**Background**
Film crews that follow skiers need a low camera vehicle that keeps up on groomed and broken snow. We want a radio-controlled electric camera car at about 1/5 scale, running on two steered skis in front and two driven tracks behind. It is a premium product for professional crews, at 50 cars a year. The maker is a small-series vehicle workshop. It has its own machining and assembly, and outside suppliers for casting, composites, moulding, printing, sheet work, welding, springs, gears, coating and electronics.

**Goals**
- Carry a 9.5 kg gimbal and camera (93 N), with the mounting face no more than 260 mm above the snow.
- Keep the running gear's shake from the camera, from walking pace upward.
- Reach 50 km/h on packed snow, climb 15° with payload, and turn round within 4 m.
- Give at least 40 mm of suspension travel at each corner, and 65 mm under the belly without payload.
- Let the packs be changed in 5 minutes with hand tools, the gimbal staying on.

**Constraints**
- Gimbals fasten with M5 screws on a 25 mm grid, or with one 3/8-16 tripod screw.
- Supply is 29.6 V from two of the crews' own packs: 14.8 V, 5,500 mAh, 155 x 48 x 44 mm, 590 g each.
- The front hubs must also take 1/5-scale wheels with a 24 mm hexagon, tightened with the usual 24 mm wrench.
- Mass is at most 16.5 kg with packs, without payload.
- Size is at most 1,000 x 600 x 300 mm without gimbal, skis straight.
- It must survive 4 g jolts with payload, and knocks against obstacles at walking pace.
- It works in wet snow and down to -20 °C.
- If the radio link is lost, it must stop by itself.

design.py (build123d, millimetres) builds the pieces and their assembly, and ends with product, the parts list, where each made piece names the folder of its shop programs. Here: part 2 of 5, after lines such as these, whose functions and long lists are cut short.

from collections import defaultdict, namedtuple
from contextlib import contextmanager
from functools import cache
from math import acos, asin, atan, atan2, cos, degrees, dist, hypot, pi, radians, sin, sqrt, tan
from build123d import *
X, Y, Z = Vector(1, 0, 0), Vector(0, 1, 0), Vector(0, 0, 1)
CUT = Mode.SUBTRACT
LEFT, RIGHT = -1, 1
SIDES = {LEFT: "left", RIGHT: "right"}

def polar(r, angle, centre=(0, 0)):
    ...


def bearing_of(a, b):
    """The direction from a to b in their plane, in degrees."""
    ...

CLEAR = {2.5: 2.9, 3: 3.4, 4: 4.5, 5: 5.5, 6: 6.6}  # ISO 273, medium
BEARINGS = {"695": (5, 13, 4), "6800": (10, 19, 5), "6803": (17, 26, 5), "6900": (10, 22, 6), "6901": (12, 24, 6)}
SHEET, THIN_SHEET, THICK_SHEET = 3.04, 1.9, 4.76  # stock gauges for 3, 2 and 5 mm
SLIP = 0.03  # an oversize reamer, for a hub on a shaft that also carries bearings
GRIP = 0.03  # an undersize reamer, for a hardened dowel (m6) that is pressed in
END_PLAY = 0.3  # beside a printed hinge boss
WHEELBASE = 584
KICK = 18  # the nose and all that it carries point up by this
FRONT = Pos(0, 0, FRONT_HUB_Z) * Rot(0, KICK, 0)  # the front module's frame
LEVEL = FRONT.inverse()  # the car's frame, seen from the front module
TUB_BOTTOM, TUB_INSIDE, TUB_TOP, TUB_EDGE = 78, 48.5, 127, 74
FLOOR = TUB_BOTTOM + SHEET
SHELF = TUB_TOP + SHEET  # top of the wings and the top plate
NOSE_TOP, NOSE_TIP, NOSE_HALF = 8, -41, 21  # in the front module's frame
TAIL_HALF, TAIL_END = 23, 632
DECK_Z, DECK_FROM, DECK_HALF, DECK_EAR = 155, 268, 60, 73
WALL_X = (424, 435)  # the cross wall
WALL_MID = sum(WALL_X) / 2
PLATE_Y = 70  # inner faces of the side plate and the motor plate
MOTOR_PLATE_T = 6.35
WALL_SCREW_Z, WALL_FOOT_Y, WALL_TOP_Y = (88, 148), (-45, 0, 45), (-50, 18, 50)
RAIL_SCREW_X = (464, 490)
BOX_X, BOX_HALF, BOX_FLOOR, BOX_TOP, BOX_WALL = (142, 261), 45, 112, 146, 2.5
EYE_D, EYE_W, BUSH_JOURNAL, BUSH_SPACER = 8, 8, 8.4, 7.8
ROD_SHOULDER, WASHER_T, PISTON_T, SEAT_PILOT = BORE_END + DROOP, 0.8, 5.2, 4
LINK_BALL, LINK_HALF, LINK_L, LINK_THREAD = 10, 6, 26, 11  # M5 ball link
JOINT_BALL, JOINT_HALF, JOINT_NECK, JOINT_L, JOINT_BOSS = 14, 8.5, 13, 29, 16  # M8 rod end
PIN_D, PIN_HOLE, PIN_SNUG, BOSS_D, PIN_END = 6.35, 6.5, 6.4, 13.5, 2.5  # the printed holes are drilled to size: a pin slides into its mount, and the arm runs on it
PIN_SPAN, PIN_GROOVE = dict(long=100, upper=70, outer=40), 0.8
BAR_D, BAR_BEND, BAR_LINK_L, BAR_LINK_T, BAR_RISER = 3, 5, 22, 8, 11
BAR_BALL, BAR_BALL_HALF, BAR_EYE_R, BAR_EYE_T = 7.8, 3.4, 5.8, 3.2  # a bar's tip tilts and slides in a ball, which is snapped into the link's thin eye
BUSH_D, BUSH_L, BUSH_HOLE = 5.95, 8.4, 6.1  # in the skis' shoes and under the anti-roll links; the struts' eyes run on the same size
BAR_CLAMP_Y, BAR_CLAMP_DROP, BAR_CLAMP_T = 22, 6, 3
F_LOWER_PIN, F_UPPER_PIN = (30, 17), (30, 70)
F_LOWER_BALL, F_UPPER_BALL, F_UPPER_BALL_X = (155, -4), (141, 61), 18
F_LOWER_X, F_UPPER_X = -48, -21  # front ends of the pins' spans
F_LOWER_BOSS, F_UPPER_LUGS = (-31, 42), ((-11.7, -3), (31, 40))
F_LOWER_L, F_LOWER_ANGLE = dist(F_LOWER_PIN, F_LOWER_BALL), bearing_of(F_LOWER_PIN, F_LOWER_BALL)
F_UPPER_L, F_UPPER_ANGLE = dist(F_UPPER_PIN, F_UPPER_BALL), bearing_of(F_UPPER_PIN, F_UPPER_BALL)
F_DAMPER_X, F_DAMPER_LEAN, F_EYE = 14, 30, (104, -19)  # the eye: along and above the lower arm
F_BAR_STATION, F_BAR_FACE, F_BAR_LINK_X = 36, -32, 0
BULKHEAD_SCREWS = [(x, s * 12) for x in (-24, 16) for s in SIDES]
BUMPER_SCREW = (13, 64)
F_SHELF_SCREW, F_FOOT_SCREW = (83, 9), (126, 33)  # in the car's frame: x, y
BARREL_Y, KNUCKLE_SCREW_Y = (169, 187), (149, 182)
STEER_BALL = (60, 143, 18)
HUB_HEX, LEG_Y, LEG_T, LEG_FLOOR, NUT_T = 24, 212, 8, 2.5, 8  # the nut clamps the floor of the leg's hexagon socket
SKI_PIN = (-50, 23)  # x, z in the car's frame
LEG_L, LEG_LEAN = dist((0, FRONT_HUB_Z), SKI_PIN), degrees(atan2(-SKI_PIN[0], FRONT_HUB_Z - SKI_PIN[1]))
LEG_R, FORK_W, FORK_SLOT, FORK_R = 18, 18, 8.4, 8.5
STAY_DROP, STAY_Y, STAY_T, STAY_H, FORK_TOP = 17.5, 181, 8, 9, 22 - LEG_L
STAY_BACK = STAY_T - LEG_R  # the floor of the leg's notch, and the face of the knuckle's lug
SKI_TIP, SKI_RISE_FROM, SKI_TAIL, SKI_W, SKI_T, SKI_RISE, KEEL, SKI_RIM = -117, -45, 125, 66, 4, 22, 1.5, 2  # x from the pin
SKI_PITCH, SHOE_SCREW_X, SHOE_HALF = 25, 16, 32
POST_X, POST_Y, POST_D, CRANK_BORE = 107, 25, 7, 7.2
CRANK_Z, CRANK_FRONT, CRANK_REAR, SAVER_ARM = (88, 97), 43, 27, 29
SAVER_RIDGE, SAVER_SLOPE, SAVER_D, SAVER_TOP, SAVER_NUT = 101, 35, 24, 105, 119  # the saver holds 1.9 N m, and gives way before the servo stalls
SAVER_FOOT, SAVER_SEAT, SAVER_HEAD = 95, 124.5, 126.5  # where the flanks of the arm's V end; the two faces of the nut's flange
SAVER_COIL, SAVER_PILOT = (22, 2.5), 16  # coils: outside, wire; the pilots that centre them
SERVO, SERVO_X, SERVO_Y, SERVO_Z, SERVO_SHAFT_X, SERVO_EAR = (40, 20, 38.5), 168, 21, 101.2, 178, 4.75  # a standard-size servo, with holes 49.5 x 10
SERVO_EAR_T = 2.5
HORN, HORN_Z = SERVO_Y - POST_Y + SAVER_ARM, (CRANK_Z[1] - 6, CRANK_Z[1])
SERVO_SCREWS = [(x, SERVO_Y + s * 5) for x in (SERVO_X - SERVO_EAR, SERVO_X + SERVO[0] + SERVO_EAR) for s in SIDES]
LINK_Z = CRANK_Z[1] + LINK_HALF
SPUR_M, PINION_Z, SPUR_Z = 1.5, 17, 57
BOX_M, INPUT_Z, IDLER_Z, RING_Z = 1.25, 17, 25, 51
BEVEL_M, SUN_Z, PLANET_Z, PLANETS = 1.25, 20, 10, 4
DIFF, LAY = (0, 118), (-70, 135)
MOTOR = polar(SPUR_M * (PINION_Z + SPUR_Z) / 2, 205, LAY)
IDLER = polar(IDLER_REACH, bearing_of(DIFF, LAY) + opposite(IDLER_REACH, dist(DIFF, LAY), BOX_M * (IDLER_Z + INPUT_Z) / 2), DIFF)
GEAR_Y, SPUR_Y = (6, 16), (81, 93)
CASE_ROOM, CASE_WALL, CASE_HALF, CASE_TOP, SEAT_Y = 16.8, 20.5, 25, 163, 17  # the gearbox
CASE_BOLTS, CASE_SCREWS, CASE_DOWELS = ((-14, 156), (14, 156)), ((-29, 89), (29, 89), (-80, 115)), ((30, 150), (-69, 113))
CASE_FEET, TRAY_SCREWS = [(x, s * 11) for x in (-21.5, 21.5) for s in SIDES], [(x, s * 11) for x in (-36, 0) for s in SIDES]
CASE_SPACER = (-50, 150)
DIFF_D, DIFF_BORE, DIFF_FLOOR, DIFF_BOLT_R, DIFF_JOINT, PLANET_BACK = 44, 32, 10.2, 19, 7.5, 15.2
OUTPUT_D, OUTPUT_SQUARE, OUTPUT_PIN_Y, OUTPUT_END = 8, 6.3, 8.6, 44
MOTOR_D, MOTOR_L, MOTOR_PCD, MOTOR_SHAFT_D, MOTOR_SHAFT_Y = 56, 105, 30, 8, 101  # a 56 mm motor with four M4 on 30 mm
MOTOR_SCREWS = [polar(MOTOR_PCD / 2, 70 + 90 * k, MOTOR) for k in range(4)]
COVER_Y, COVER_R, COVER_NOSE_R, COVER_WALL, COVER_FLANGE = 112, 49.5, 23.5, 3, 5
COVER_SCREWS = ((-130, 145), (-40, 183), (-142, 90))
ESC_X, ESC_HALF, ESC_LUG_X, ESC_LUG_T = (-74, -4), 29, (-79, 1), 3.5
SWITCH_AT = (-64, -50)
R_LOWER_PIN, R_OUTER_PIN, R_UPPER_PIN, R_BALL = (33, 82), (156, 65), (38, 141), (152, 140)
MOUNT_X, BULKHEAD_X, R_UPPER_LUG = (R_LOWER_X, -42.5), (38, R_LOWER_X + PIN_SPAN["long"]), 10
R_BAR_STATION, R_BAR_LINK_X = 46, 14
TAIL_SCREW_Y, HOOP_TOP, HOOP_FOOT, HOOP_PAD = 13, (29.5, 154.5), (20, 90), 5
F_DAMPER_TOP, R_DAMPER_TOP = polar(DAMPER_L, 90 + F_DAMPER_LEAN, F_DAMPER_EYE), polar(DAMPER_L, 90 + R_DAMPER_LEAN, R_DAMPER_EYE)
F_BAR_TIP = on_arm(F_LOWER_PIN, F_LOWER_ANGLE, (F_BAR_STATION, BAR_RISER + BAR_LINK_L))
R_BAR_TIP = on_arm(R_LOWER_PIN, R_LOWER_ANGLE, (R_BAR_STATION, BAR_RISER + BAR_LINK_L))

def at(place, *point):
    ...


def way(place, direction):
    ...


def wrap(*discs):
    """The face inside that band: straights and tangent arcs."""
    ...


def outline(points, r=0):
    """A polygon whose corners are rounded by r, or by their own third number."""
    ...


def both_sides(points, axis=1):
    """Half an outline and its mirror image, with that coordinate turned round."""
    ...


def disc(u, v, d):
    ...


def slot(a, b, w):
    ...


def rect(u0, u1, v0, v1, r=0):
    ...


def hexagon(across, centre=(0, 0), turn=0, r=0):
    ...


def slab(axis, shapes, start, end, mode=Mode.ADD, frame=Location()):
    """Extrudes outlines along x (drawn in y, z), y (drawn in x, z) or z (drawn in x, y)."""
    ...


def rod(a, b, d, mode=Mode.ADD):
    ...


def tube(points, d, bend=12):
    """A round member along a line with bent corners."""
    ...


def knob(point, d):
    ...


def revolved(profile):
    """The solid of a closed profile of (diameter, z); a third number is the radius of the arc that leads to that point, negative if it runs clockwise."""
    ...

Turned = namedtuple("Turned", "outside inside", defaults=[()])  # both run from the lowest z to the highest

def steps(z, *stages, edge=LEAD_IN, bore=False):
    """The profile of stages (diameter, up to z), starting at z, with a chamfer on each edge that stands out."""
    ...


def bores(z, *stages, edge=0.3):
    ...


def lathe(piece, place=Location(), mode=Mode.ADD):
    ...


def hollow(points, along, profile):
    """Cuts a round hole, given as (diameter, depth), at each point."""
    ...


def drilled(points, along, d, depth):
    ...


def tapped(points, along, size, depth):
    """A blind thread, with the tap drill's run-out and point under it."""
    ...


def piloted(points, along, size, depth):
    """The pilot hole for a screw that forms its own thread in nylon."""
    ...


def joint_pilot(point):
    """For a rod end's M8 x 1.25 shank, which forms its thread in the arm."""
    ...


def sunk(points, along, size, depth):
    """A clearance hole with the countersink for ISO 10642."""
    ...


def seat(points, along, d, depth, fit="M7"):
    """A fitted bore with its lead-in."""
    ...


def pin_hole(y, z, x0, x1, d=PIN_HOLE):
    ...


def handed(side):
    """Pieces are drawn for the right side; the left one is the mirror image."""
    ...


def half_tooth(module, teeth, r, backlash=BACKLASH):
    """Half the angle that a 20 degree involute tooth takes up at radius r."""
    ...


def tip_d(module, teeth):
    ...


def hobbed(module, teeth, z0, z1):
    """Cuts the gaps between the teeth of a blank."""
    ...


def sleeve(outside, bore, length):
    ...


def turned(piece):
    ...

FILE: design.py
def bar_path(end):
    """An anti-roll bar's centre line, from the middle of its cross piece, in its own plane."""
    if end == "front":
        reach, tip = F_BAR_LINK_X + BAR_LINK_T + 4 - (F_BAR_FACE + BAR_D / 2), F_BAR_TIP[0]
        half = [(0, 34), (reach - BAR_LINK_T - 10, tip), (reach, tip)]
    else:
        reach, tip = BULKHEAD_X[1] - BAR_D / 2 - (R_BAR_LINK_X - 4), R_BAR_TIP[0]
        half = [(0, 44), (reach - BAR_LINK_T - 10, tip), (reach, tip)]
    return [(x, -y, 0) for x, y in half[::-1]] + [(x, y, 0) for x, y in half]


@cache
def make_bar(end):
    with BuildPart() as part:
        tube(bar_path(end), BAR_D, BAR_BEND)
    return part.part


HINGE_BUSH = sleeve(BUSH_D, 4.1, BUSH_L)


@cache
def make_hinge_bush():
    return turned(HINGE_BUSH)


@cache
def make_bar_link():
    socket, side = BAR_BALL + 0.2, (BAR_LINK_T - BAR_EYE_T) / 2
    mouth = sqrt(socket ** 2 - BAR_EYE_T ** 2)
    with BuildPart() as part:
        slab("x", wrap((0, 0, 4.5), (9, BAR_LINK_L / 2, -6.5), (0, BAR_LINK_L, BAR_EYE_R), (-9, BAR_LINK_L / 2, -6.5)), 0, BAR_LINK_T)
        slab("y", [rect(x - side, x + side, BAR_LINK_L - 8, BAR_LINK_L + 8, 2) for x in (0, BAR_LINK_T)], -8, 8, CUT)
        hollow([(side, 0, BAR_LINK_L)], X, [(mouth, 0), (mouth, BAR_EYE_T, socket / 2)])
        piloted([(0, 0, 0)], X, 4, BAR_LINK_T)
    return part.part


@cache
def make_bar_ball():
    face, half, bore = sqrt(BAR_BALL ** 2 - 4 * BAR_BALL_HALF ** 2), BAR_BALL_HALF, BAR_D + 0.1
    return turned(Turned([(face, -half), (face, half, BAR_BALL / 2)], [(bore, -half), (bore, half)]))


@cache
def make_bar_clamp():
    with BuildPart() as part:
        slab("z", slot((0, 0), (BAR_CLAMP_DROP + 1, 0), 9), 0, BAR_CLAMP_T)
        drilled([(0, 0, 0)], Z, CLEAR[3], BAR_CLAMP_T)
    return part.part


def bar_groove(face, inward, z):
    slab("y", slot((face + inward * BAR_D / 2, z), (face - inward * 3, z), BAR_D + 0.3), -60, 60, CUT)
    piloted([(face, s * BAR_CLAMP_Y, z - BAR_CLAMP_DROP) for s in SIDES], inward * X, 3, 8.5)


# ================================================================ front suspension
@cache
def make_front_bulkhead():
    (low_y, low_z), (up_y, up_z), lug_a = F_LOWER_PIN, F_UPPER_PIN, F_UPPER_LUGS[0]
    front = (F_LOWER_X + 6 + END_PLAY, F_LOWER_BOSS[0] - END_PLAY)
    rear = (F_LOWER_BOSS[1] + END_PLAY, F_LOWER_X + PIN_SPAN["long"])
    bar_z = F_BAR_TIP[1]
    with BuildPart() as part:
        slab("y", outline([(front[0], NOSE_TOP), (30, NOSE_TOP), (rear[1], 14), (rear[1], 23), (26, 19), (front[0], 19)]), -NOSE_HALF, NOSE_HALF)
        slab("z", rect(-14, 6, -13, 13, 4), 0, 30, CUT)
        for span in (front, rear):
            slab("x", slot((-low_y, low_z + 0.01), (low_y, low_z + 0.01), BOSS_D) - rect(-TAIL_HALF, TAIL_HALF, 0, 14), *span)
        for span in F_UPPER_LUGS:
            slab("x", wrap((up_y, up_z, BOSS_D / 2), (0, up_z + 32, -33), (-up_y, up_z, BOSS_D / 2), (-22, 62, 5), (22, 62, 5)), *span)
        slab("x", rect(-27, 27, bar_z - 11, bar_z + 5, 3), F_BAR_FACE, F_BAR_FACE + 10)
        for s in SIDES:
            rod((-28, s * 17, 16), (-27, s * 17, bar_z - 5), 7.5)
            rod((-26, s * 19, bar_z), (-6.5, s * 22, 58.6), 7.2)
            rod((-26, s * 16, bar_z - 4), (12, s * 16, 16), 6.5)
            rod((28, s * 16, 16), (35.5, s * 20, 63), 7.5)
            rod((-6, s * 16, 62), (24, s * 16, 16), 6.5)
        slab("z", outline(both_sides([(45, 20, 2), (60, 20, 5), (F_SHELF_SCREW[0] + 6, 14, 3)])), TUB_TOP - 10, TUB_TOP, frame=LEVEL)
        for s in SIDES:
            for span in (front, rear):
                pin_hole(s * low_y, low_z, *span, PIN_SNUG)
            for span in F_UPPER_LUGS:
                pin_hole(s * up_y, up_z, *span, PIN_SNUG)
        piloted([(x, y, NOSE_TOP) for x, y in BULKHEAD_SCREWS], Z, 4, 10)
        piloted([(lug_a[0], s * BUMPER_SCREW[0], BUMPER_SCREW[1]) for s in SIDES], X, 4, lug_a[1] - lug_a[0])
        piloted([at(LEVEL, F_SHELF_SCREW[0], s * F_SHELF_SCREW[1], TUB_TOP) for s in SIDES], way(LEVEL, -Z), 4, 10)
        bar_groove(F_BAR_FACE, 1, bar_z)
    return part.part


F_TOWER_FACE = F_DAMPER_X + BUSH_JOURNAL / 2 + BUSH_SPACER
F_HOOD_FACE = F_DAMPER_X - BUSH_JOURNAL / 2 - 4.8


@cache
def make_front_tower():
    (up_y, up_z), (top_y, top_z), (lug_a, lug_b) = F_UPPER_PIN, F_DAMPER_TOP, F_UPPER_LUGS
    feet = (lug_a[1] + END_PLAY, lug_a[1] + 10), (lug_b[0] - 10, lug_b[0] - END_PLAY)
    node = F_TOWER_FACE + 6
    with BuildPart() as part:
        for s in SIDES:
            for span in feet:
                slab("x", disc(s * up_y, up_z, BOSS_D - 0.5), *span)
            slab("x", disc(s * top_y, top_z, 21), F_HOOD_FACE, F_TOWER_FACE + 1)
            slab("x", wrap((s * top_y, top_z, 9.5), (s * (top_y - 8), top_z - 15, 8)), F_TOWER_FACE, F_TOWER_FACE + 14)
            rod((sum(feet[0]) / 2, s * (up_y - 1), up_z + 4), (node - 1, s * (top_y - 10), top_z - 14), 9.2)
            rod((sum(feet[1]) / 2, s * (up_y - 1), up_z + 4), (node + 2, s * (top_y - 7), top_z - 15), 8.6)
            rod((node - 1, s * (top_y - 9), top_z - 15), (13.5, -s * 27, up_z + 23), 6.6 + 0.2 * s)
            tube([(node + 4, s * (top_y - 6), top_z - 12), (56, s * 32, top_z - 13), at(LEVEL, F_FOOT_SCREW[0] - 12, s * F_FOOT_SCREW[1], SHELF + 5)], 8.5, 10)
            slab("z", slot((F_FOOT_SCREW[0] - 13, s * F_FOOT_SCREW[1]), (F_FOOT_SCREW[0], s * F_FOOT_SCREW[1]), 12), SHELF, SHELF + 8, frame=LEVEL)
        rod((node + 1, -top_y + 6, top_z - 11), (node + 1, top_y - 6, top_z - 11), 7)
        for s in SIDES:
            lean = Pos(0, s * top_y, top_z) * Rot(s * F_DAMPER_LEAN, 0, 0)
            slab("x", outline([(-8.6, 8.6, 8.5), (-8.6, -2), (-20, -6), (-20, -11), (20, -11), (20, -6), (8.6, -2), (8.6, 8.6, 8.5)]), F_DAMPER_X - BUSH_JOURNAL / 2, F_TOWER_FACE, CUT, lean)
            slab("x", rect(-12, 12, -13, -9), F_HOOD_FACE, F_TOWER_FACE, CUT, lean)
            drilled([(F_HOOD_FACE, s * top_y, top_z)], X, CLEAR[5], 6)
            piloted([(F_TOWER_FACE, s * top_y, top_z)], X, 5, 14)
            for span in feet:
                pin_hole(s * up_y, up_z, *span)
        drilled([at(LEVEL, F_FOOT_SCREW[0], s * F_FOOT_SCREW[1], SHELF) for s in SIDES], way(LEVEL, Z), CLEAR[4], 8)
    return part.part


@cache
def make_front_bumper():
    (low_y, low_z), pad, (screw_y, screw_z) = F_LOWER_PIN, F_UPPER_LUGS[0][0], BUMPER_SCREW
    with BuildPart() as part:
        slab("x", slot((-low_y, low_z), (low_y, low_z), BOSS_D), F_LOWER_X, F_LOWER_X + 6)
        slab("y", outline([(-44, 8, 1), (-44, 21), (-56, 39), (-64, 37, 2), (-52, 8, 3)]), -23.5, 23.5)
        tube([(-47, -34, 40), (-60, -24, 37), (-60, 24, 37), (-47, 34, 40)], 8.5, 10)
        slab("x", rect(-22.5, 22.5, screw_z - 5, screw_z + 5, 3), pad - 4, pad)
        for s in SIDES:
            slab("z", disc(-49, s * 28, 15), 34.5, 45.5)
            tube([(-49, s * 28, 41), (-38, s * 25, 55), (pad - 3, s * 20, screw_z)], 6.6, 8)
            rod((-57, s * 19, 38.5), (pad - 3, -s * 5, screw_z + 1), 5.4 + 0.2 * s)
            rod((-45.2, s * 23, low_z + 3), (-48, s * 30, 37), 5.4)
        slab("x", rect(-30, 30, screw_z - 15, screw_z + 15), pad, pad + 5, CUT)
        for s in SIDES:
            drilled([(-49, s * 28, 37)], Z, 7, 14)
            pin_hole(s * low_y, low_z, F_LOWER_X, F_LOWER_X + 6)
            hollow([(pad, s * screw_y, screw_z)], -X, [(CLEAR[4], 0), (CLEAR[4], 4), (8.2, 4), (8.2, 14)])
    return part.part


def bar_riser(station, x0, x1):
    slab("x", wrap((station - 6, 0, 3), (station + 6, 0, 3), (station, BAR_RISER, 5.8)), x0, x1)
    drilled([(x0, station, BAR_RISER)], X, BUSH_HOLE, x1 - x0)


F_EAR = (-22, 34)  # outer faces of the ears that carry the damper's bolt


@cache
def make_front_lower_arm(side):
    (x0, x1), nose, (eye_y, eye_z) = F_LOWER_BOSS, F_LOWER_L - JOINT_NECK, F_EYE
    with BuildPart() as part:
        slab("z", outline([(x0 + 0.5, 0), (x1 - 0.5, 0), (38, 70, 20), (F_EAR[1], nose, 5), (F_EAR[0], nose, 5), (x0 + 3, 70, 20)]), -6.2, 6.2)
        rod((x0, 0, 0), (x1, 0, 0), BOSS_D)
        rod((0, nose - 13.5, 0), (0, nose, 0), JOINT_BOSS)
        slab("x", wrap((eye_y, eye_z, 4), (nose - 4, -4, 3.5), (nose - 10, -4, 3)), -4, 7)  # takes the damper's force straight to the rod end
        windows = [[(-17, 10), (28, 10), (5.5, 28)], [(-22, 14), (-1, 32), (-19, 51)], [(33, 14), (29.5, 52), (12, 32)]]
        slab("z", [outline(w, 2) for w in windows] + [outline([(5.5, 41), (29, 61), (28.5, nose - 5), (7.6, nose - 5), (7.6, nose - 14), (-4, nose - 14), (-17, 61)], 2)], -9, 9, CUT)
        for a, b in ((F_EAR[0], F_EAR[0] + 5), (F_EAR[1] - 4.5, F_EAR[1])):
            slab("x", wrap((66, -2, 2), (eye_y, eye_z, 7), (nose - 7, -2, 2)), a, b)
        rod((F_EAR[0] + 1, eye_y, eye_z), (F_DAMPER_X - LINK_HALF, eye_y, eye_z), 9)
        rod((F_DAMPER_X + LINK_HALF, eye_y, eye_z), (F_EAR[1] - 1, eye_y, eye_z), 9)
        bar_riser(F_BAR_STATION, F_BAR_LINK_X - 8, F_BAR_LINK_X)
        pin_hole(0, 0, x0, x1)
        drilled([(F_EAR[0], eye_y, eye_z)], X, 4.2, F_EAR[1] - F_EAR[0])
        joint_pilot((0, nose, 0))
        handed(side)
    return part.part


@cache
def make_front_upper_arm(side):
    (lug_a, lug_b), nose, x = F_UPPER_LUGS, F_UPPER_L - JOINT_NECK, F_UPPER_BALL_X
    bosses = (F_UPPER_X, lug_a[0] - END_PLAY), (lug_b[1] + END_PLAY, F_UPPER_X + PIN_SPAN["upper"])
    with BuildPart() as part:
        for span, knee, d in zip(bosses, (-12, 41), (10.2, 10.6)):
            slab("x", disc(0, 0, BOSS_D), *span)
            tube([(sum(span) / 2, 2, 0), (sum(span) / 2, 12, 0), (knee, 64, 0), (x + (knee - x) * 0.06, nose - 13, 0)], d, 20)
        rod((x, nose - 20, 0), (x, nose, 0), JOINT_BOSS)
        for span in bosses:
            for a, b in ((span[0] - 2, span[0]), (span[1], span[1] + 2)):
                slab("x", disc(0, 0, BOSS_D + 8), a, b, CUT)
            pin_hole(0, 0, *span)
        joint_pilot((x, nose, 0))
        handed(side)
    return part.part


LEG_FRAME = Rot(0, LEG_LEAN - KICK, 0)  # the ski leg's lean, in the front module's frame


@cache
def make_knuckle(side):
    (low_y, low_z), (up_y, up_z), (y0, y1) = F_LOWER_BALL, F_UPPER_BALL, BARREL_Y
    top, (steer_x, steer_y, steer_z) = up_z - JOINT_HALF, STEER_BALL
    pad = steer_z + LINK_HALF
    with BuildPart() as part:
        with BuildSketch(Plane.XY.offset(22)):
            add(rect(-7, 21, 146, y1 - 2, 2))
        with BuildSketch(Plane.XY.offset(top)):
            add(rect(F_UPPER_BALL_X - 8, F_UPPER_BALL_X + 8, up_y - 7, up_y + 8, 2))
        loft()
        slab("x", outline([(up_y - 8, top - 3.5), (up_y - 4.5, top), (up_y - 8, top)]), F_UPPER_BALL_X - 10, F_UPPER_BALL_X + 10, CUT)  # room for the rod end at full lock and bump
        slab("z", rect(-8, 22, 145, y1, 3), 13.5, 22)
        slab("x", outline([(152, 23), (175, 23), (157, 36.5), (147, 36.5)], 1.5), -20, 40, CUT)
        rod((0, y0, 0), (0, y1, 0), 31)
        slab("y", outline([(-7, 10), (12, 4), (21, 15), (-7, 15)]), y0 + 1, y1 - 1)
        lathe(Turned([(10, low_z + JOINT_HALF), (14, 14)]), Pos(0, low_y, 0))
        slab("y", outline([(STAY_BACK, -STAY_DROP - 5, 1), (4, -STAY_DROP - 5, 3), (9, -10), (STAY_BACK, -10)]), STAY_Y - 5, STAY_Y + 5, frame=LEG_FRAME)
        slab("z", disc(steer_x, steer_y, 12), pad, pad + 11)
        for start, d in (((19, y1 - 8, 18), 7.5), ((19, 150, 17.6), 7.2), ((20, 144, 45), 6.5)):
            rod(start, (steer_x - 1, steer_y + 0.5, pad + 6), d)
        for y, inward in ((y0, Y), (y1, -Y)):
            seat([(0, y, 0)], inward, BEARINGS["6901"][1], BEARINGS["6901"][2])
        drilled([(0, y0, 0)], Y, 20, y1 - y0)
        piloted([(0, low_y, low_z + JOINT_HALF)], Z, 5, 15)
        piloted([(F_UPPER_BALL_X, up_y, top)], -Z, 5, 14)
        piloted([(steer_x, steer_y, pad)], Z, 4, 11)
        piloted([at(LEG_FRAME, STAY_BACK, STAY_Y, -STAY_DROP)], way(LEG_FRAME, X), 4, 11.5)
        piloted([(-8, y, 18) for y in KNUCKLE_SCREW_Y], X, 4, 9.5)
        handed(side)
    return part.part


HUB_SHOULDER, HUB_STEP, HUB_FACE = BARREL_Y[1] + 1, LEG_Y - LEG_T - 0.3, LEG_Y - LEG_FLOOR
FRONT_HUB = Turned([(11.2, BARREL_Y[0] - 2.6), (12, BARREL_Y[0] - 2.2), (12, BARREL_Y[0] - 1.1), (8, BARREL_Y[0] - 1.1), (8, BARREL_Y[0]), (12, BARREL_Y[0]), (12, BARREL_Y[1]), (15.5, BARREL_Y[1]), (15.5, HUB_SHOULDER),
                    (28, HUB_SHOULDER), (28, HUB_FACE), (15.6, HUB_FACE), (15.6, LEG_Y), (18, LEG_Y), (18, LEG_Y + NUT_T - 1), (16, LEG_Y + NUT_T)],
                   [(0, BARREL_Y[0] - 2.6), (0, LEG_Y - 15), (11, LEG_Y - 11.7), (11, LEG_Y + NUT_T)])
NUT_HEX = 23.812  # 15/16 in hexagon bar
HUB_NUT = Turned([(NUT_HEX, 0), (28, 1.2), (28, NUT_T - 1.2), (NUT_HEX, NUT_T)], [(18, 0), (18, NUT_T)])


@cache
def make_front_hub():
    with BuildPart() as part:
        lathe(FRONT_HUB)
        slab("z", disc(0, 0, 32) - hexagon(HUB_HEX + 1.6), HUB_SHOULDER, HUB_STEP, CUT)
        slab("z", disc(0, 0, 32) - hexagon(HUB_HEX, r=3.5), HUB_STEP, HUB_FACE, CUT)
    return part.part


@cache
def make_hub_nut():
    with BuildPart() as part:
        lathe(HUB_NUT)
        slab("z", disc(0, 0, 32) - hexagon(NUT_HEX), 0, NUT_T, CUT)
    return part.part


LEG_BORE, NOTCH_H = 18.5, STAY_H + 0.1
STAY_SCREWS = [(0, 0, 0), (LEG_Y - LEG_T / 2 - STAY_Y, 0, 0)]


@cache
def make_ski_leg():
    """Its outer face lies at y = 0; the fork's floor is the ski's pitch stop. It has a notch for the stay in each edge, and so fits either side."""
    shoulder, fork = -STAY_DROP - 8, FORK_TOP
    side = [(LEG_R, LEG_R, LEG_R - 0.01), (LEG_R, shoulder, 1), (12, shoulder - 5, 4), (7, fork + 6, 40), (FORK_R, -LEG_L + 6, 20), (FORK_R, -LEG_L - FORK_R, FORK_R - 0.01)]
    with BuildPart() as part:
        slab("y", outline(both_sides(side, 0)), 0, FORK_W)
        slab("y", rect(-30, 30, fork, 30), LEG_T, FORK_W, CUT)
        slab("x", rect((FORK_W - FORK_SLOT) / 2, (FORK_W + FORK_SLOT) / 2, -LEG_L - 12, FORK_R - LEG_L), -20, 20, CUT)
        slab("y", [rect(s * STAY_BACK, -s * LEG_R, -STAY_DROP - NOTCH_H / 2, -STAY_DROP + NOTCH_H / 2) for s in SIDES], 0, LEG_T, CUT)
        drilled([(0, 0, 0)], Y, LEG_BORE, LEG_FLOOR)
        slab("y", hexagon(HUB_HEX + 0.1, r=3.3), LEG_FLOOR, LEG_T, CUT)  # the 24 mm wheel hexagon of 1/5-scale cars, with a cutter's corners
        drilled([(0, 0, -LEG_L)], Y, 4.1, FORK_W / 2)
        drilled([(0, FORK_W, -LEG_L)], -Y, 4, FORK_W / 2)
        drilled([(STAY_BACK, LEG_T / 2, -STAY_DROP)], X, 4, -2 * STAY_BACK)
    return part.part


@cache
def make_leg_stay():
    """Keeps the leg from turning with its hub: its tongue lies in the leg's notch, and its heel bears on the leg's inner face. x runs outward from the knuckle's screw, y downward."""
    end, heel, half = LEG_Y - STAY_Y, LEG_Y - LEG_T - STAY_Y, STAY_H / 2
    with BuildPart() as part:
        slab("z", outline([(-5, -half, 4), (end, -half, 0.5), (end, half, 0.5), (heel, half), (heel, 17, 1.5), (5, half, 10), (-5, half, 4)]), 0, STAY_T)
        slab("z", disc(heel + 1.4, half + 1.4, 4.4), 0, STAY_T, CUT)  # the cutter's corner
        drilled(STAY_SCREWS, Z, CLEAR[4], STAY_T)
    return part.part


def fin_shoulder(s):
    """The corner of the fin that meets the fork's floor at full pitch, and the relief beyond it."""
    floor = 90 - LEG_LEAN + s * SKI_PITCH
    return [polar(s * across, floor + 90, polar(up, floor)) for across, up in ((7, FORK_R), (11, FORK_R - 0.6))][::s]


SOLE = KEEL + SKI_T - SKI_PIN[1]  # the ski's top face, from the pin


@cache
def make_shoe():
    with BuildPart() as part:
        slab("z", rect(-SHOE_HALF, SHOE_HALF, -9, 9, 2), SOLE, SOLE + 3)
        slab("y", outline([(3 - SHOE_HALF, SOLE + 1), (SHOE_HALF - 3, SOLE + 1), *fin_shoulder(-1), (*polar(FORK_R + 0.1, 90 - LEG_LEAN), 7), *fin_shoulder(1)]), -4, 4)
        slab("y", outline([(-26, SOLE + 4), (-22, SOLE + 7.5), (-8, -1), (-8, 12), (-26, 12)]), -1.5, 1.5, CUT)
        drilled([(0, -4, 0)], Y, BUSH_HOLE, 8)
        piloted([(s * SHOE_SCREW_X, 0, SOLE) for s in SIDES], Z, 3, 8)
    return part.part


def ski_layer(low, high):
    """The ski's side view between two heights over its sole."""
    run = SKI_RISE_FROM - SKI_TIP
    radius = (run ** 2 + SKI_RISE ** 2) / (2 * SKI_RISE)
    centre, sweep = (SKI_RISE_FROM, SOLE - SKI_T + radius), degrees(asin(run / radius)) + 4
    arcs = [[polar(radius - h, 270 - f * sweep, centre) for f in (0, 0.5, 1)] for h in (low, high)]
    tails = [(SKI_TAIL, arc[0][1]) for arc in arcs]
    return Face(Wire([Edge.make_three_point_arc(*arcs[0]), Edge.make_line(arcs[0][2], arcs[1][2]), Edge.make_three_point_arc(*arcs[1][::-1]),
                      Edge.make_line(arcs[1][0], tails[1]), Edge.make_line(tails[1], tails[0]), Edge.make_line(tails[0], arcs[0][0])]))


@cache
def make_ski():
    plan = lambda less: outline(both_sides([(SKI_TIP + less, SKI_W / 2 - less, SKI_W / 2 - 2 - less), (SKI_TAIL + less, SKI_W / 2 - less, 2)]))
    with BuildPart() as hollowed:
        slab("y", ski_layer(SKI_T, 12), -SKI_W, SKI_W)
        slab("z", plan(3), -30, 30, Mode.INTERSECT)
    with BuildPart() as part:
        slab("y", ski_layer(0, SKI_T + SKI_RIM), -SKI_W, SKI_W)
        slab("y", ski_layer(-KEEL, 1), -4, 4)  # the keel
        slab("z", plan(0), -30, 30, Mode.INTERSECT)
        add(hollowed.part, mode=CUT)
        sunk([(s * SHOE_SCREW_X, 0, SOLE - SKI_T - KEEL + 0.5) for s in SIDES], Z, 3, 6)
        drilled([(s * SHOE_SCREW_X, 0, SOLE - SKI_T - KEEL) for s in SIDES], Z, 2.24 * 3, 0.5)
    return part.part


# ================================================================ steering
POST = Turned(steps(0, (POST_D, TUB_TOP - FLOOR), edge=0.3))
# The saver's tube is knurled where the crank is pressed on.
SAVER_TUBE = Turned([(13, FLOOR + END_PLAY), (13, CRANK_Z[0]), (10.05, CRANK_Z[0]), (10.05, CRANK_Z[1]), (10, CRANK_Z[1] + 1), (10, TUB_TOP - 0.9), (8.8, TUB_TOP - END_PLAY)],
                    [(POST_D + 0.1, FLOOR + END_PLAY), (POST_D + 0.1, TUB_TOP - END_PLAY)])
SAVER_COLLAR = Turned(steps(SAVER_NUT, (SAVER_PILOT, SAVER_SEAT), (26.5, SAVER_HEAD)), [(10, SAVER_NUT), (10, SAVER_HEAD)])
PIVOT_BUSH = sleeve(6, 4.1, SHEET + 0.26)


@cache
def make_steering_post():
    with BuildPart() as part:
        lathe(POST)
        tapped([(0, 0, 0)], Z, 4, 10)
        tapped([(0, 0, TUB_TOP - FLOOR)], -Z, 4, 10)
    return part.part


@cache
def make_saver_tube():
    return turned(SAVER_TUBE)


@cache
def make_saver_nut():
    """Sets the spring's preload; its threaded hub lies inside the coils."""
    with BuildPart() as part:
        lathe(SAVER_COLLAR)
        slab("z", disc(0, 0, 32) - hexagon(NUT_HEX), SAVER_NUT, TUB_TOP, CUT)
    return part.part


@cache
def make_pivot_bush():
    return turned(PIVOT_BUSH)


def saver_cam(foot, top):
    """The V of the servo saver, whose flanks run down to foot, and what lies above or below it."""
    half = (SAVER_RIDGE - foot) / tan(radians(SAVER_SLOPE))
    return outline(both_sides([(0, SAVER_RIDGE), (half, foot), (SAVER_D, foot), (SAVER_D, top)], 0))


@cache
def make_crank(side):
    """The right crank carries the servo saver's cam; the left one runs straight on its post."""
    with BuildPart() as part:
        slab("z", wrap((-CRANK_FRONT, 0, 4.5), (-12, -15.5, -12), (0, 0, 7), (12, -15.5, -12), (CRANK_REAR, 0, 4.5), (12, 15.5, -12), (0, 0, 7), (-12, 15.5, -12)), *CRANK_Z)
        if side == RIGHT:
            slab("z", wrap((7, 0, 4), (0, 0, 7.5), (-7, 0, 4), (0, 0, 7.5)), CRANK_Z[0], SAVER_TOP)
            slab("x", saver_cam(CRANK_Z[1], SAVER_TOP + 1), -SAVER_D, SAVER_D, CUT)
            drilled([(0, 0, CRANK_Z[0])], Z, 10, 30)
        else:
            rod((0, 0, FLOOR + END_PLAY), (0, 0, TUB_TOP - END_PLAY), 13)
            drilled([(0, 0, FLOOR)], Z, CRANK_BORE, 60)
        piloted([(-CRANK_FRONT, 0, CRANK_Z[1])], -Z, 4, CRANK_Z[1] - CRANK_Z[0])
        piloted([(CRANK_REAR, 0, CRANK_Z[0])], Z, 4, CRANK_Z[1] - CRANK_Z[0])
    return part.part

@cache
def make_saver_arm():
    """Its greased V reaches down round the crank's hub, and so centres the crank from beyond full lock."""
    with BuildPart() as part:
        rod((0, 0, SAVER_FOOT), (0, 0, SAVER_TOP), SAVER_D)
        rod((0, 0, SAVER_TOP), (0, 0, SAVER_TOP + SEAT_PILOT), SAVER_PILOT)
        slab("x", saver_cam(SAVER_FOOT, CRANK_Z[0]), -SAVER_D, SAVER_D, CUT)
        rod((0, 0, SAVER_FOOT), (0, 0, CRANK_Z[1] + 1), 16.5, CUT)
        slab("z", rect(-5, 5, -15.5, -9.5, 2), CRANK_Z[0], SAVER_TOP - 0.5)
        slab("z", wrap((0, -SAVER_ARM, 4.6), (0, -14.5, 4.9)), *CRANK_Z)
        drilled([(0, 0, CRANK_Z[1])], Z, 10.3, 20)
        piloted([(0, -SAVER_ARM, CRANK_Z[1])], -Z, 4, CRANK_Z[1] - CRANK_Z[0])
    return part.part


@cache
def make_cross_link():
    with BuildPart() as part:
        slab("z", slot((0, -POST_Y), (0, POST_Y), 12), 0, SHEET)
        drilled([(0, s * POST_Y, 0) for s in SIDES], Z, 6.2, SHEET)
    return part.part


def tie_rod_ends(side):
    return Vector(POST_X - CRANK_FRONT, side * POST_Y, LINK_Z), at(FRONT, STEER_BALL[0], side * STEER_BALL[1], STEER_BALL[2])


DRAG_ENDS = Vector(SERVO_SHAFT_X, SERVO_Y - HORN, LINK_Z), Vector(POST_X, POST_Y - SAVER_ARM, LINK_Z)
ROD_L = {name: (b - a).length - 2 * (LINK_L - LINK_THREAD) for name, (a, b) in dict(tie=tie_rod_ends(RIGHT), drag=DRAG_ENDS).items()}


def link_rod(kind):
    return Turned(steps(0, (5, ROD_L[kind]), edge=0.5))


@cache
def make_link_rod(kind):
    return turned(link_rod(kind))


@cache
def make_servo_case():
    """Hangs with its output downward."""
    length, width, high = SERVO
    with BuildPart() as part:
        slab("z", rect(SERVO_X, SERVO_X + length, SERVO_Y - width / 2, SERVO_Y + width / 2, 2), SERVO_Z, SERVO_Z + high)
        slab("z", rect(SERVO_X - 7.5, SERVO_X + length + 7.5, SERVO_Y - 9, SERVO_Y + 9, 1), BOX_FLOOR - SERVO_EAR_T, BOX_FLOOR)
        drilled([(x, y, BOX_FLOOR) for x, y in SERVO_SCREWS], -Z, CLEAR[4], SERVO_EAR_T)
        drilled([(SERVO_SHAFT_X, SERVO_Y, SERVO_Z)], Z, 5.96, 10)
    return part.part


@cache
def make_servo_output():
    """The 25-tooth spline with its clamped horn."""
    with BuildPart() as part:
        rod((0, 0, HORN_Z[0]), (0, 0, SERVO_Z + 10), 5.9)
        slab("z", wrap((0, 0, 7), (0, -HORN, 4.5)), *HORN_Z)
        drilled([(0, -HORN, HORN_Z[0])], Z, 4, HORN_Z[1] - HORN_Z[0])
    return part.part


# ================================================================ gearbox and differential
def on_y(points, y):
    return [(x, y, z) for x, z in points]


def shaft_room(centre, side):
    """How deep the case is cleared behind a bearing: through, where the shaft leaves it."""
    return 6.5 if centre == IDLER else 6 if centre == LAY and side == LEFT else 9


def dowel_hole(side):
    return 3 - GRIP if side == RIGHT else 3 + SLIP


def shafts():
    """Centre, bearing and the fit of its seat. The idler's seats are blind, so it brings its bearings with it."""
    return ((DIFF, "6803", "M7"), (IDLER, "6900", "H7"), (LAY, "6800", "M7"))


@cache
def make_case_half(side):
    face = wrap((29, 89, 8), (30, CASE_TOP - 7, 7), (CASE_SPACER[0], CASE_TOP - 7, 7), (*LAY, 17), (*CASE_SCREWS[2], 6.5), (-47, 120, 20), (-44, 93.5, -5.5), (-29, 89, 8))
    room = disc(*DIFF, tip_d(BOX_M, RING_Z) + 2) + disc(*IDLER, tip_d(BOX_M, IDLER_Z) + 2) + disc(*LAY, tip_d(BOX_M, INPUT_Z) + 2)
    with BuildPart() as part:
        slab("y", face, 0, CASE_WALL)
        slab("y", [wrap((*DIFF, 17), (*CASE_SPACER, 5.5), (*LAY, 13), (*IDLER, 15)), slot(*CASE_BOLTS, 11)], CASE_WALL, CASE_HALF)
        slab("y", room, 0, CASE_ROOM, CUT)
        for centre, size, fit in shafts():
            seat(on_y([centre], CASE_ROOM), Y, BEARINGS[size][1], SEAT_Y + BEARINGS[size][2] - CASE_ROOM, fit)
            drilled(on_y([centre], SEAT_Y), Y, BEARINGS[size][1] - 3.5, shaft_room(centre, side))
        drilled(on_y(CASE_BOLTS, 0), Y, CLEAR[4], CASE_HALF)
        drilled(on_y(CASE_SCREWS, 0), Y, CLEAR[4], CASE_HALF) if side == LEFT else tapped(on_y(CASE_SCREWS, 0), Y, 4, 12)
        hollow(on_y(CASE_DOWELS, 0), Y, [(dowel_hole(side), 0), (dowel_hole(side), 7), (2.8, 7), (2.8, 8), (0, 8.8)])
        tapped(on_y([CASE_SPACER], CASE_HALF), -Y, 4, 14)
        tapped([(x, y, FLOOR) for x, y in CASE_FEET if y > 0], Z, 4, 6.5)
        tapped([(x, y, CASE_TOP) for x, y in TRAY_SCREWS if y > 0], -Z, 4, 6.5)
        slab("y", rect(-60, 60, 60, FLOOR), 0, CASE_HALF, CUT)
        handed(side)
    return part.part


JOURNAL_END, IDLER_END = SEAT_Y + 5, SEAT_Y + BEARINGS["6900"][2]
OUTPUT_BORE, SPUR_BORE, PINION_BORE = OUTPUT_D + SLIP, BEARINGS["6800"][0] + SLIP, MOTOR_SHAFT_D + SLIP
DIFF_CUP = Turned(steps(-JOURNAL_END, (17, -SEAT_Y), (19.5, -GEAR_Y[1]), (DIFF_D, DIFF_JOINT)), [(OUTPUT_BORE, -JOURNAL_END), (OUTPUT_BORE, -DIFF_FLOOR - 2.4), (11, -DIFF_FLOOR - 2.4), (11, -DIFF_FLOOR), (DIFF_BORE, -DIFF_FLOOR), (DIFF_BORE, DIFF_JOINT)])
RING_GEAR = Turned(steps(GEAR_Y[0], (tip_d(BOX_M, RING_Z), GEAR_Y[1]), (19.5, SEAT_Y), (17, JOURNAL_END)),
                   [(DIFF_D + 0.65, GEAR_Y[0]), (DIFF_D + 0.05, GEAR_Y[0] + 0.3), (DIFF_D + 0.05, DIFF_JOINT), (DIFF_BORE, DIFF_JOINT), (DIFF_BORE, DIFF_FLOOR), (11, DIFF_FLOOR), (11, DIFF_FLOOR + 2.4), (OUTPUT_BORE, DIFF_FLOOR + 2.4), (OUTPUT_BORE, JOURNAL_END)])
DIFF_BOLTS = [polar(DIFF_BOLT_R, 45 + 90 * k) for k in range(4)]
CLIP_Y = JOURNAL_END + 0.2
OUTPUT_SHAFT = Turned([(7.2, 4), (OUTPUT_D, 4.4), (OUTPUT_D, CLIP_Y), (7, CLIP_Y), (7, CLIP_Y + 0.9), (OUTPUT_D, CLIP_Y + 0.9), (OUTPUT_D, OUTPUT_END - 0.5), (7, OUTPUT_END)])
IDLER_GEAR = Turned(steps(-IDLER_END, (10, -SEAT_Y), (12.8, GEAR_Y[0]), (tip_d(BOX_M, IDLER_Z), GEAR_Y[1]), (12.8, SEAT_Y), (10, IDLER_END)))
LAY_BEARING_Y = PLATE_Y + MOTOR_PLATE_T - 5
LAYSHAFT = Turned(steps(-JOURNAL_END, (10, -SEAT_Y), (12.8, GEAR_Y[0]), (tip_d(BOX_M, INPUT_Z), GEAR_Y[1]), (12.8, SEAT_Y), (10, SPUR_Y[1] - 0.5)))
SPUR_GEAR = Turned(steps(SPUR_Y[0], (tip_d(SPUR_M, SPUR_Z), SPUR_Y[1])), bores(SPUR_Y[0], (SPUR_BORE, SPUR_Y[1])))
PINION = Turned(steps(SPUR_Y[0], (tip_d(SPUR_M, PINION_Z), SPUR_Y[1]), (20, MOTOR_SHAFT_Y + 1)), bores(SPUR_Y[0], (PINION_BORE, MOTOR_SHAFT_Y + 1)))
SPUR_SLOT, SPUR_HOLE_D, SPUR_HOLES = 9.5, 18, [(*polar(25, 30 + 60 * k), SPUR_Y[0]) for k in range(6)]
SPUR_PIN_Y, SPUR_THREAD, PINION_SCREW_Y = SPUR_Y[0] + 2, 6.6, SPUR_Y[1] + 4.5


@cache
def make_diff_cup():
    with BuildPart() as part:
        lathe(DIFF_CUP)
        tapped([(x, y, DIFF_JOINT) for x, y in DIFF_BOLTS], -Z, 3, 8)
        for k in range(PLANETS):
            drilled([(0, 0, 0)], Vector(*polar(1, 360 * k / PLANETS)), 4 - GRIP, DIFF_D)
    return part.part


@cache
def make_ring_gear():
    """The differential's wheel, which is also the lid of its case."""
    with BuildPart() as part:
        lathe(RING_GEAR)
        hobbed(BOX_M, RING_Z, *GEAR_Y)
        hollow([(x, y, GEAR_Y[1]) for x, y in DIFF_BOLTS], -Z, [(6, 0), (6, 3.5), (CLEAR[3], 3.5), (CLEAR[3], GEAR_Y[1] - DIFF_JOINT)])
    return part.part


def bevel_teeth(teeth, mate):
    """Straight bevel teeth, 4.5 wide, whose cones meet at the origin."""
    cone, reach = atan(teeth / mate), BEVEL_M * hypot(teeth, mate) / 2
    virtual = teeth / cos(cone)
    flank = [(h, half_tooth(BEVEL_M, virtual, BEVEL_M * virtual / 2 + h, 0.22) / cos(cone)) for h in (-1.15 * BEVEL_M, -0.3 * BEVEL_M, 0.25 * BEVEL_M, 0.8 * BEVEL_M)]
    flank = [(h, -a) for h, a in flank] + flank[::-1]
    section = lambda z: Wire.make_polygon([(*polar(z * tan(cone + atan(h / reach)), 360 * k / teeth + a), z) for k in range(teeth) for h, a in flank])
    add(Solid.make_loft([section(2), section(reach + 2)], ruled=True))
    on_cone = lambda r, h: (2 * (r * sin(cone) + h * cos(cone)), r * cos(cone) - h * sin(cone))
    return on_cone(reach - 4.5, -1.3), on_cone(reach - 4.5, 1.5), on_cone(reach, 1.5), on_cone(reach, -2)


@cache
def make_sun_gear():
    with BuildPart() as part:
        toe, *rim, heel = bevel_teeth(SUN_Z, PLANET_Z)
        add(revolved([(OUTPUT_BORE, toe[1]), toe, *rim, heel, (heel[0], DIFF_FLOOR - 0.1), (OUTPUT_BORE, DIFF_FLOOR - 0.1)]), mode=Mode.INTERSECT)
        slab("x", slot((0, OUTPUT_PIN_Y), (0, OUTPUT_PIN_Y + 4), 3.04), -7.5, 7.5, CUT)
    return part.part


@cache
def make_planet_gear():
    with BuildPart() as part:
        toe, *rim, heel = bevel_teeth(PLANET_Z, SUN_Z)
        add(revolved([(4.06, toe[1]), toe, *rim, heel, (heel[0], PLANET_BACK), (4.06, PLANET_BACK)]), mode=Mode.INTERSECT)
    return part.part


def squared(across, z0, z1):
    slab("z", disc(0, 0, 14) - rect(-across / 2, across / 2, -across / 2, across / 2), z0, z1, CUT)


OUTPUT_SQUARE_FROM = 27


@cache
def make_output_shaft():
    with BuildPart() as part:
        lathe(OUTPUT_SHAFT)
        squared(OUTPUT_SQUARE, OUTPUT_SQUARE_FROM, OUTPUT_END)
        drilled([(-5, 0, OUTPUT_PIN_Y)], X, 3 - GRIP, 10)
    return part.part


@cache
def make_idler_gear():
    with BuildPart() as part:
        lathe(IDLER_GEAR)
        hobbed(BOX_M, IDLER_Z, *GEAR_Y)
    return part.part


@cache
def make_layshaft():
    with BuildPart() as part:
        lathe(LAYSHAFT)
        hobbed(BOX_M, INPUT_Z, *GEAR_Y)
        drilled([(-6, 0, SPUR_PIN_Y)], X, 3 - GRIP, 12)
        tapped([(0, 0, SPUR_Y[1] - 0.5)], -Z, 4, SPUR_THREAD)
    return part.part


@cache
def make_spur_gear():
    with BuildPart() as part:
        lathe(SPUR_GEAR)
        hobbed(SPUR_M, SPUR_Z, *SPUR_Y)
        slab("z", slot((-SPUR_SLOT, 0), (SPUR_SLOT, 0), 3.175), SPUR_Y[0], SPUR_PIN_Y + 1.5, CUT)
        drilled(SPUR_HOLES, Z, SPUR_HOLE_D, SPUR_Y[1] - SPUR_Y[0])
    return part.part


@cache
def make_pinion():
    with BuildPart() as part:
        lathe(PINION)
        hobbed(SPUR_M, PINION_Z, *SPUR_Y)
        drilled([(0, 0, PINION_SCREW_Y)], X, 5, 12)
    return part.part


# ================================================================ motor, its plates and the controller
@cache
def make_motor_stator():
    """Its face lies at z = 0, with four M4 on a 30 mm circle."""
    with BuildPart() as part:
        lathe(Turned(steps(-MOTOR_L, (MOTOR_D, 0), (16, 2), edge=1)))
        for k in range(5):
            slab("z", disc(0, 0, MOTOR_D + 2) - disc(0, 0, MOTOR_D - 2), -22 - 15 * k, -18 - 15 * k, CUT)
        drilled([(0, 0, 2)], -Z, MOTOR_SHAFT_D + 0.04, 60)
        drilled([(*polar(MOTOR_PCD / 2, 90 * k), 0) for k in range(4)], -Z, 4, 9)
    return part.part


@cache
def make_motor_rotor():
    with BuildPart() as part:
        lathe(Turned(steps(-58, (MOTOR_SHAFT_D, MOTOR_SHAFT_Y - PLATE_Y))))
        slab("z", rect(3.5, 5, -4, 4), 12, MOTOR_SHAFT_Y - PLATE_Y, CUT)
    return part.part


def plate_screws():
    return [(WALL_MID - WHEELBASE, z) for z in WALL_SCREW_Z]


@cache
def make_motor_plate():
    front, y1 = WALL_X[0] - WHEELBASE, PLATE_Y + MOTOR_PLATE_T
    edge = wrap((front + 4, FLOOR + 4.5, 4), (-82, FLOOR + 4.5, 4), (*LAY, COVER_R), (*COVER_SCREWS[1], 6), (*LAY, COVER_R), (-119, 169, -9), (front + 4, DECK_Z - 1, 4))
    with BuildPart() as part:
        slab("y", edge, PLATE_Y, y1)
        seat(on_y([LAY], y1), -Y, BEARINGS["6800"][1], BEARINGS["6800"][2])
        drilled(on_y([LAY], y1), -Y, 16, MOTOR_PLATE_T)
        slab("y", [slot(polar(1, 25, c), polar(1, 205, c), d) for c, d in [(MOTOR, 16.4), *((c, CLEAR[4]) for c in MOTOR_SCREWS)]], PLATE_Y, y1, CUT)  # slots set the mesh
        drilled(on_y([*plate_screws(), CASE_SPACER], y1), -Y, 5, MOTOR_PLATE_T)  # the plate finds its place on the layshaft before it is tightened
        drilled(on_y(COVER_SCREWS, y1), -Y, 4, MOTOR_PLATE_T)
    return part.part


@cache
def make_side_plate():
    front = WALL_X[0] - WHEELBASE
    with BuildPart() as part:
        slab("z", outline([(front, FLOOR + 0.5, 4), (-82, FLOOR + 0.5, 4), (-76, 102, 8), (-58, 110, 8), (-32, 112, 6), (-32, 146, 8), (-42, DECK_Z + 3, 6), (front, DECK_Z + 3, 4)]), 0, SHEET)
        slab("z", [slot(a, b, 11) for a, b in (((-138, 103), (-72, 138)), ((-110, 100), (-52, 131)), ((-138, 125), (-100, 145)))], 0, SHEET, CUT)
        drilled([(x, z, 0) for x, z in (*plate_screws(), CASE_SPACER, *((x - WHEELBASE, WALL_SCREW_Z[0]) for x in RAIL_SCREW_X))], Z, CLEAR[4], SHEET)
    return part.part


CASE_SLEEVE = sleeve(9.525, CLEAR[4], PLATE_Y - CASE_HALF)


@cache
def make_case_sleeve():
    return turned(CASE_SLEEVE)


def cover_grooves():
    """The chevrons round the ring in the cover's face."""
    turn = lambda u, v: polar(hypot(u, v), 10 + bearing_of((0, 0), (u, v)), LAY)
    lines = []
    for k in range(5):
        x = -16 - 6.5 * k
        span = [(x + 0.62 * t, 7 + 0.78 * t) for t in range(60) if hypot(x + 0.62 * t, 7 + 0.78 * t) < COVER_R - 4][-1]
        lines.append([turn(u, v) for u, v in both_sides([span, (x, 7)])])
    return lines


GROOVE_W, GROOVE_DEPTH, GROOVE_RING = 2.381, 0.8, 9  # a 3/32 in cutter; a plain ring lies in the middle


@cache
def make_gear_cover():
    y0 = PLATE_Y + MOTOR_PLATE_T
    drum = lambda less: wrap((*LAY, COVER_R - less), (*MOTOR, COVER_NOSE_R - less))
    ear_a, ear_b, ear_c = COVER_SCREWS
    with BuildPart() as part:
        slab("y", wrap((*LAY, COVER_R), (*ear_b, 5), (*LAY, COVER_R), (*ear_a, 5), (*MOTOR, COVER_NOSE_R), (*ear_c, 5)), y0, y0 + COVER_FLANGE)
        slab("y", drum(0), y0 + COVER_FLANGE, COVER_Y)
        slab("y", drum(COVER_WALL), y0, COVER_Y - COVER_WALL, CUT)
        drilled(on_y(COVER_SCREWS, y0), Y, CLEAR[4], COVER_FLANGE)
        for line in cover_grooves():
            slab("y", [slot(a, b, GROOVE_W) for a, b in zip(line, line[1:])], COVER_Y - GROOVE_DEPTH, COVER_Y, CUT)
        slab("y", disc(*LAY, 2 * GROOVE_RING + GROOVE_W) - disc(*LAY, 2 * GROOVE_RING - GROOVE_W), COVER_Y - GROOVE_DEPTH, COVER_Y, CUT)
    return part.part


@cache
def make_guard():
    """The honeycomb over the motor."""
    x0 = WALL_X[0] - WHEELBASE
    cells = [(x0 + 18 + 10.4 * i, 17 + 12 * j + 6 * (i % 2)) for i in range(5) for j in range(4)]
    with BuildPart() as part:
        slab("z", rect(x0, x0 + 69, 8, PLATE_Y - 1, 4), 0, THIN_SHEET)
        slab("z", [hexagon(9.6, c, 0, 1) for c in cells], 0, THIN_SHEET, CUT)
        drilled([(WALL_MID - WHEELBASE, y, 0) for y in WALL_TOP_Y[1:]], Z, CLEAR[4], THIN_SHEET)
    return part.part


SWITCH_LUGS = [(SWITCH_AT[0] + s * 16, SWITCH_AT[1]) for s in SIDES]


@cache
def make_tray():
    with BuildPart() as part:
        slab("z", outline([(-86, -58), (-42, -58), (-42, -24), (8, -24), (8, 24), (-86, 24)], 3), 0, THICK_SHEET)
        sunk([(x, y, THICK_SHEET) for x, y in TRAY_SCREWS], -Z, 4, THICK_SHEET)
        drilled([(x, 0, 0) for x in ESC_LUG_X] + [(x, y, 0) for x, y in SWITCH_LUGS], Z, 3, THICK_SHEET)
    return part.part


SINK_X, SINK_Z, FAN_H = (-50, ESC_X[1]), (17, 29), 12
CAPACITORS = [(-68, 12.5 * k) for k in (-1, 0, 1)]


@cache
def make_controller():
    with BuildPart() as part:
        slab("z", rect(*ESC_X, -ESC_HALF, ESC_HALF, 3), 0, SINK_Z[0])
        slab("y", outline([(ESC_X[0] + 1, SINK_Z[0]), (SINK_X[0], SINK_Z[0]), (SINK_X[0], SINK_Z[1]), (SINK_X[0] - 6, SINK_Z[1] - 2), (ESC_X[0] + 1, SINK_Z[0] + 3)]), -ESC_HALF + 1, ESC_HALF - 1)
        slab("z", slot(CAPACITORS[0], CAPACITORS[2], 12), SINK_Z[0], SINK_Z[1], CUT)
        slab("z", slot((ESC_LUG_X[0], 0), (ESC_LUG_X[1], 0), 9), 0, ESC_LUG_T)
        drilled([(x, 0, 0) for x in ESC_LUG_X], Z, CLEAR[3], ESC_LUG_T)
    return part.part


@cache
def make_heat_sink():
    with BuildPart() as part:
        slab("z", rect(*SINK_X, -ESC_HALF, ESC_HALF), *SINK_Z)
        slab("y", [rect(SINK_X[0] + 2.6 + 5.4 * k, SINK_X[0] + 5.5 + 5.4 * k, SINK_Z[0] + 2, SINK_Z[1]) for k in range(8)], -ESC_HALF, ESC_HALF, CUT)
    return part.part


@cache
def make_fan():
    middle, top = sum(SINK_X) / 2, SINK_Z[1] + FAN_H
    with BuildPart() as part:
        slab("z", rect(*SINK_X, -ESC_HALF, ESC_HALF, 3), SINK_Z[1], top)
        slab("z", disc(middle, 0, 42), SINK_Z[1], top, CUT)
        slab("z", [slot(polar(22, a, (middle, 0)), polar(-22, a, (middle, 0)), 1.6) for a in range(0, 180, 30)], top - 2, top)
        slab("z", disc(middle, 0, 18), SINK_Z[1] + 1, top)
    return part.part


@cache
def make_capacitor():
    return turned(Turned(steps(SINK_Z[0], (11, SINK_Z[1] + 4), edge=0.8)))


@cache
def make_switch():
    with BuildPart() as part:
        slab("z", rect(-12, 12, -7.5, 7.5, 2), 0, 11)
        slab("z", slot((-16, 0), (16, 0), 8), 0, 2)
        drilled([(s * 16, 0, 0) for s in SIDES], Z, CLEAR[3], 2)
    return part.part


@cache
def make_switch_button():
    return turned(Turned([(8, 11), (8, 12), (5, 13.5)]))


# ================================================================ rear suspension
@cache
def make_arm_mount():
    pin_y, pin_z = R_LOWER_PIN
    with BuildPart() as part:
        slab("x", wrap((pin_y, pin_z, 7), (16, 87, 6), (-16, 87, 6), (-pin_y, pin_z, 7)), *MOUNT_X)
        slab("x", rect(-TAIL_HALF - 0.3, TAIL_HALF + 0.3, 60, FLOOR), *MOUNT_X, CUT)
        for s in SIDES:
            pin_hole(s * pin_y, pin_z, *MOUNT_X, PIN_SNUG)
        piloted([(sum(MOUNT_X) / 2, s * TAIL_SCREW_Y, FLOOR) for s in SIDES], Z, 4, 10.5)
    return part.part


@cache
def make_rear_bulkhead():
    (pin_y, pin_z), (x0, x1), (top_y, top_z) = R_LOWER_PIN, BULKHEAD_X, HOOP_TOP
    bar_z = R_BAR_TIP[1]
    with BuildPart() as part:
        slab("x", wrap((pin_y, pin_z, 7), (top_y + 1, top_z, 7.5), (-top_y - 1, top_z, 7.5), (-pin_y, pin_z, 7)), x0, x1)
        slab("x", rect(-TAIL_HALF - 0.3, TAIL_HALF + 0.3, 60, FLOOR), x0, x1, CUT)
        lattice = [[(20, 115), (34, 115), (34, 128)], [(19, 120), (32, 132), (19, 144)], [(34, 136), (34, 148), (21, 148)], [(3, 152), (15, 152), (9, 144)]]
        slab("x", [rect(-15, 15, 115, 140, 4), rect(-9, 9, 96, 103, 2)] + [outline([(s * y, z) for y, z in w], 1) for w in lattice for s in SIDES], x0, x1, CUT)
        for s in SIDES:
            pin_hole(s * pin_y, pin_z, x0, x1)
        piloted([((x0 + x1) / 2, s * TAIL_SCREW_Y, FLOOR) for s in SIDES], Z, 4, 11)
        piloted([(x1, s * HOOP_FOOT[0], HOOP_FOOT[1]) for s in SIDES], -X, 4, x1 - x0)
        drilled([(x0, s * top_y, top_z) for s in SIDES], X, CLEAR[4], x1 - x0)
        bar_groove(x1, -1, bar_z)
    return part.part


@cache
def make_hoop():
    x0, (top_y, top_z), (foot_y, foot_z) = BULKHEAD_X[1], HOOP_TOP, HOOP_FOOT
    with BuildPart() as part:
        for s in SIDES:
            slab("x", slot((s * top_y, top_z), (s * (top_y + 3), top_z - 12), 12), x0, x0 + HOOP_PAD)
            slab("x", slot((s * foot_y, foot_z), (s * (foot_y + 1), foot_z - 10), 11), x0, x0 + HOOP_PAD)
            tube([(x0 + 2, s * 33, top_z - 12), (x0 + 14, s * 39, top_z - 12), (80, s * 40, 162.5), (130, s * 36, 163)], 10, 10)
            tube([(x0 + 2, s * 21, foot_z - 10), (x0 + 14, s * 24, foot_z - 9), (126, s * 30, 90), (131, s * 30, 162)], 9, 32)
            slab("z", disc(118, s * 43, 16), 157.5, 168.6)
            slab("z", disc(84, s * 34, 9), 159, 167.6)
            knob((130.5, s * 35, 163), 12)
        rod((131, -34, 163), (131, 34, 163), 9.6)
        for s in SIDES:
            drilled([(118, s * 44, 150)], Z, 8, 30)
            drilled([(84, s * 33.5, 150)], Z, 3, 30)
            drilled([(x0, s * top_y, top_z), (x0, s * foot_y, foot_z)], X, CLEAR[4], HOOP_PAD)
    return part.part
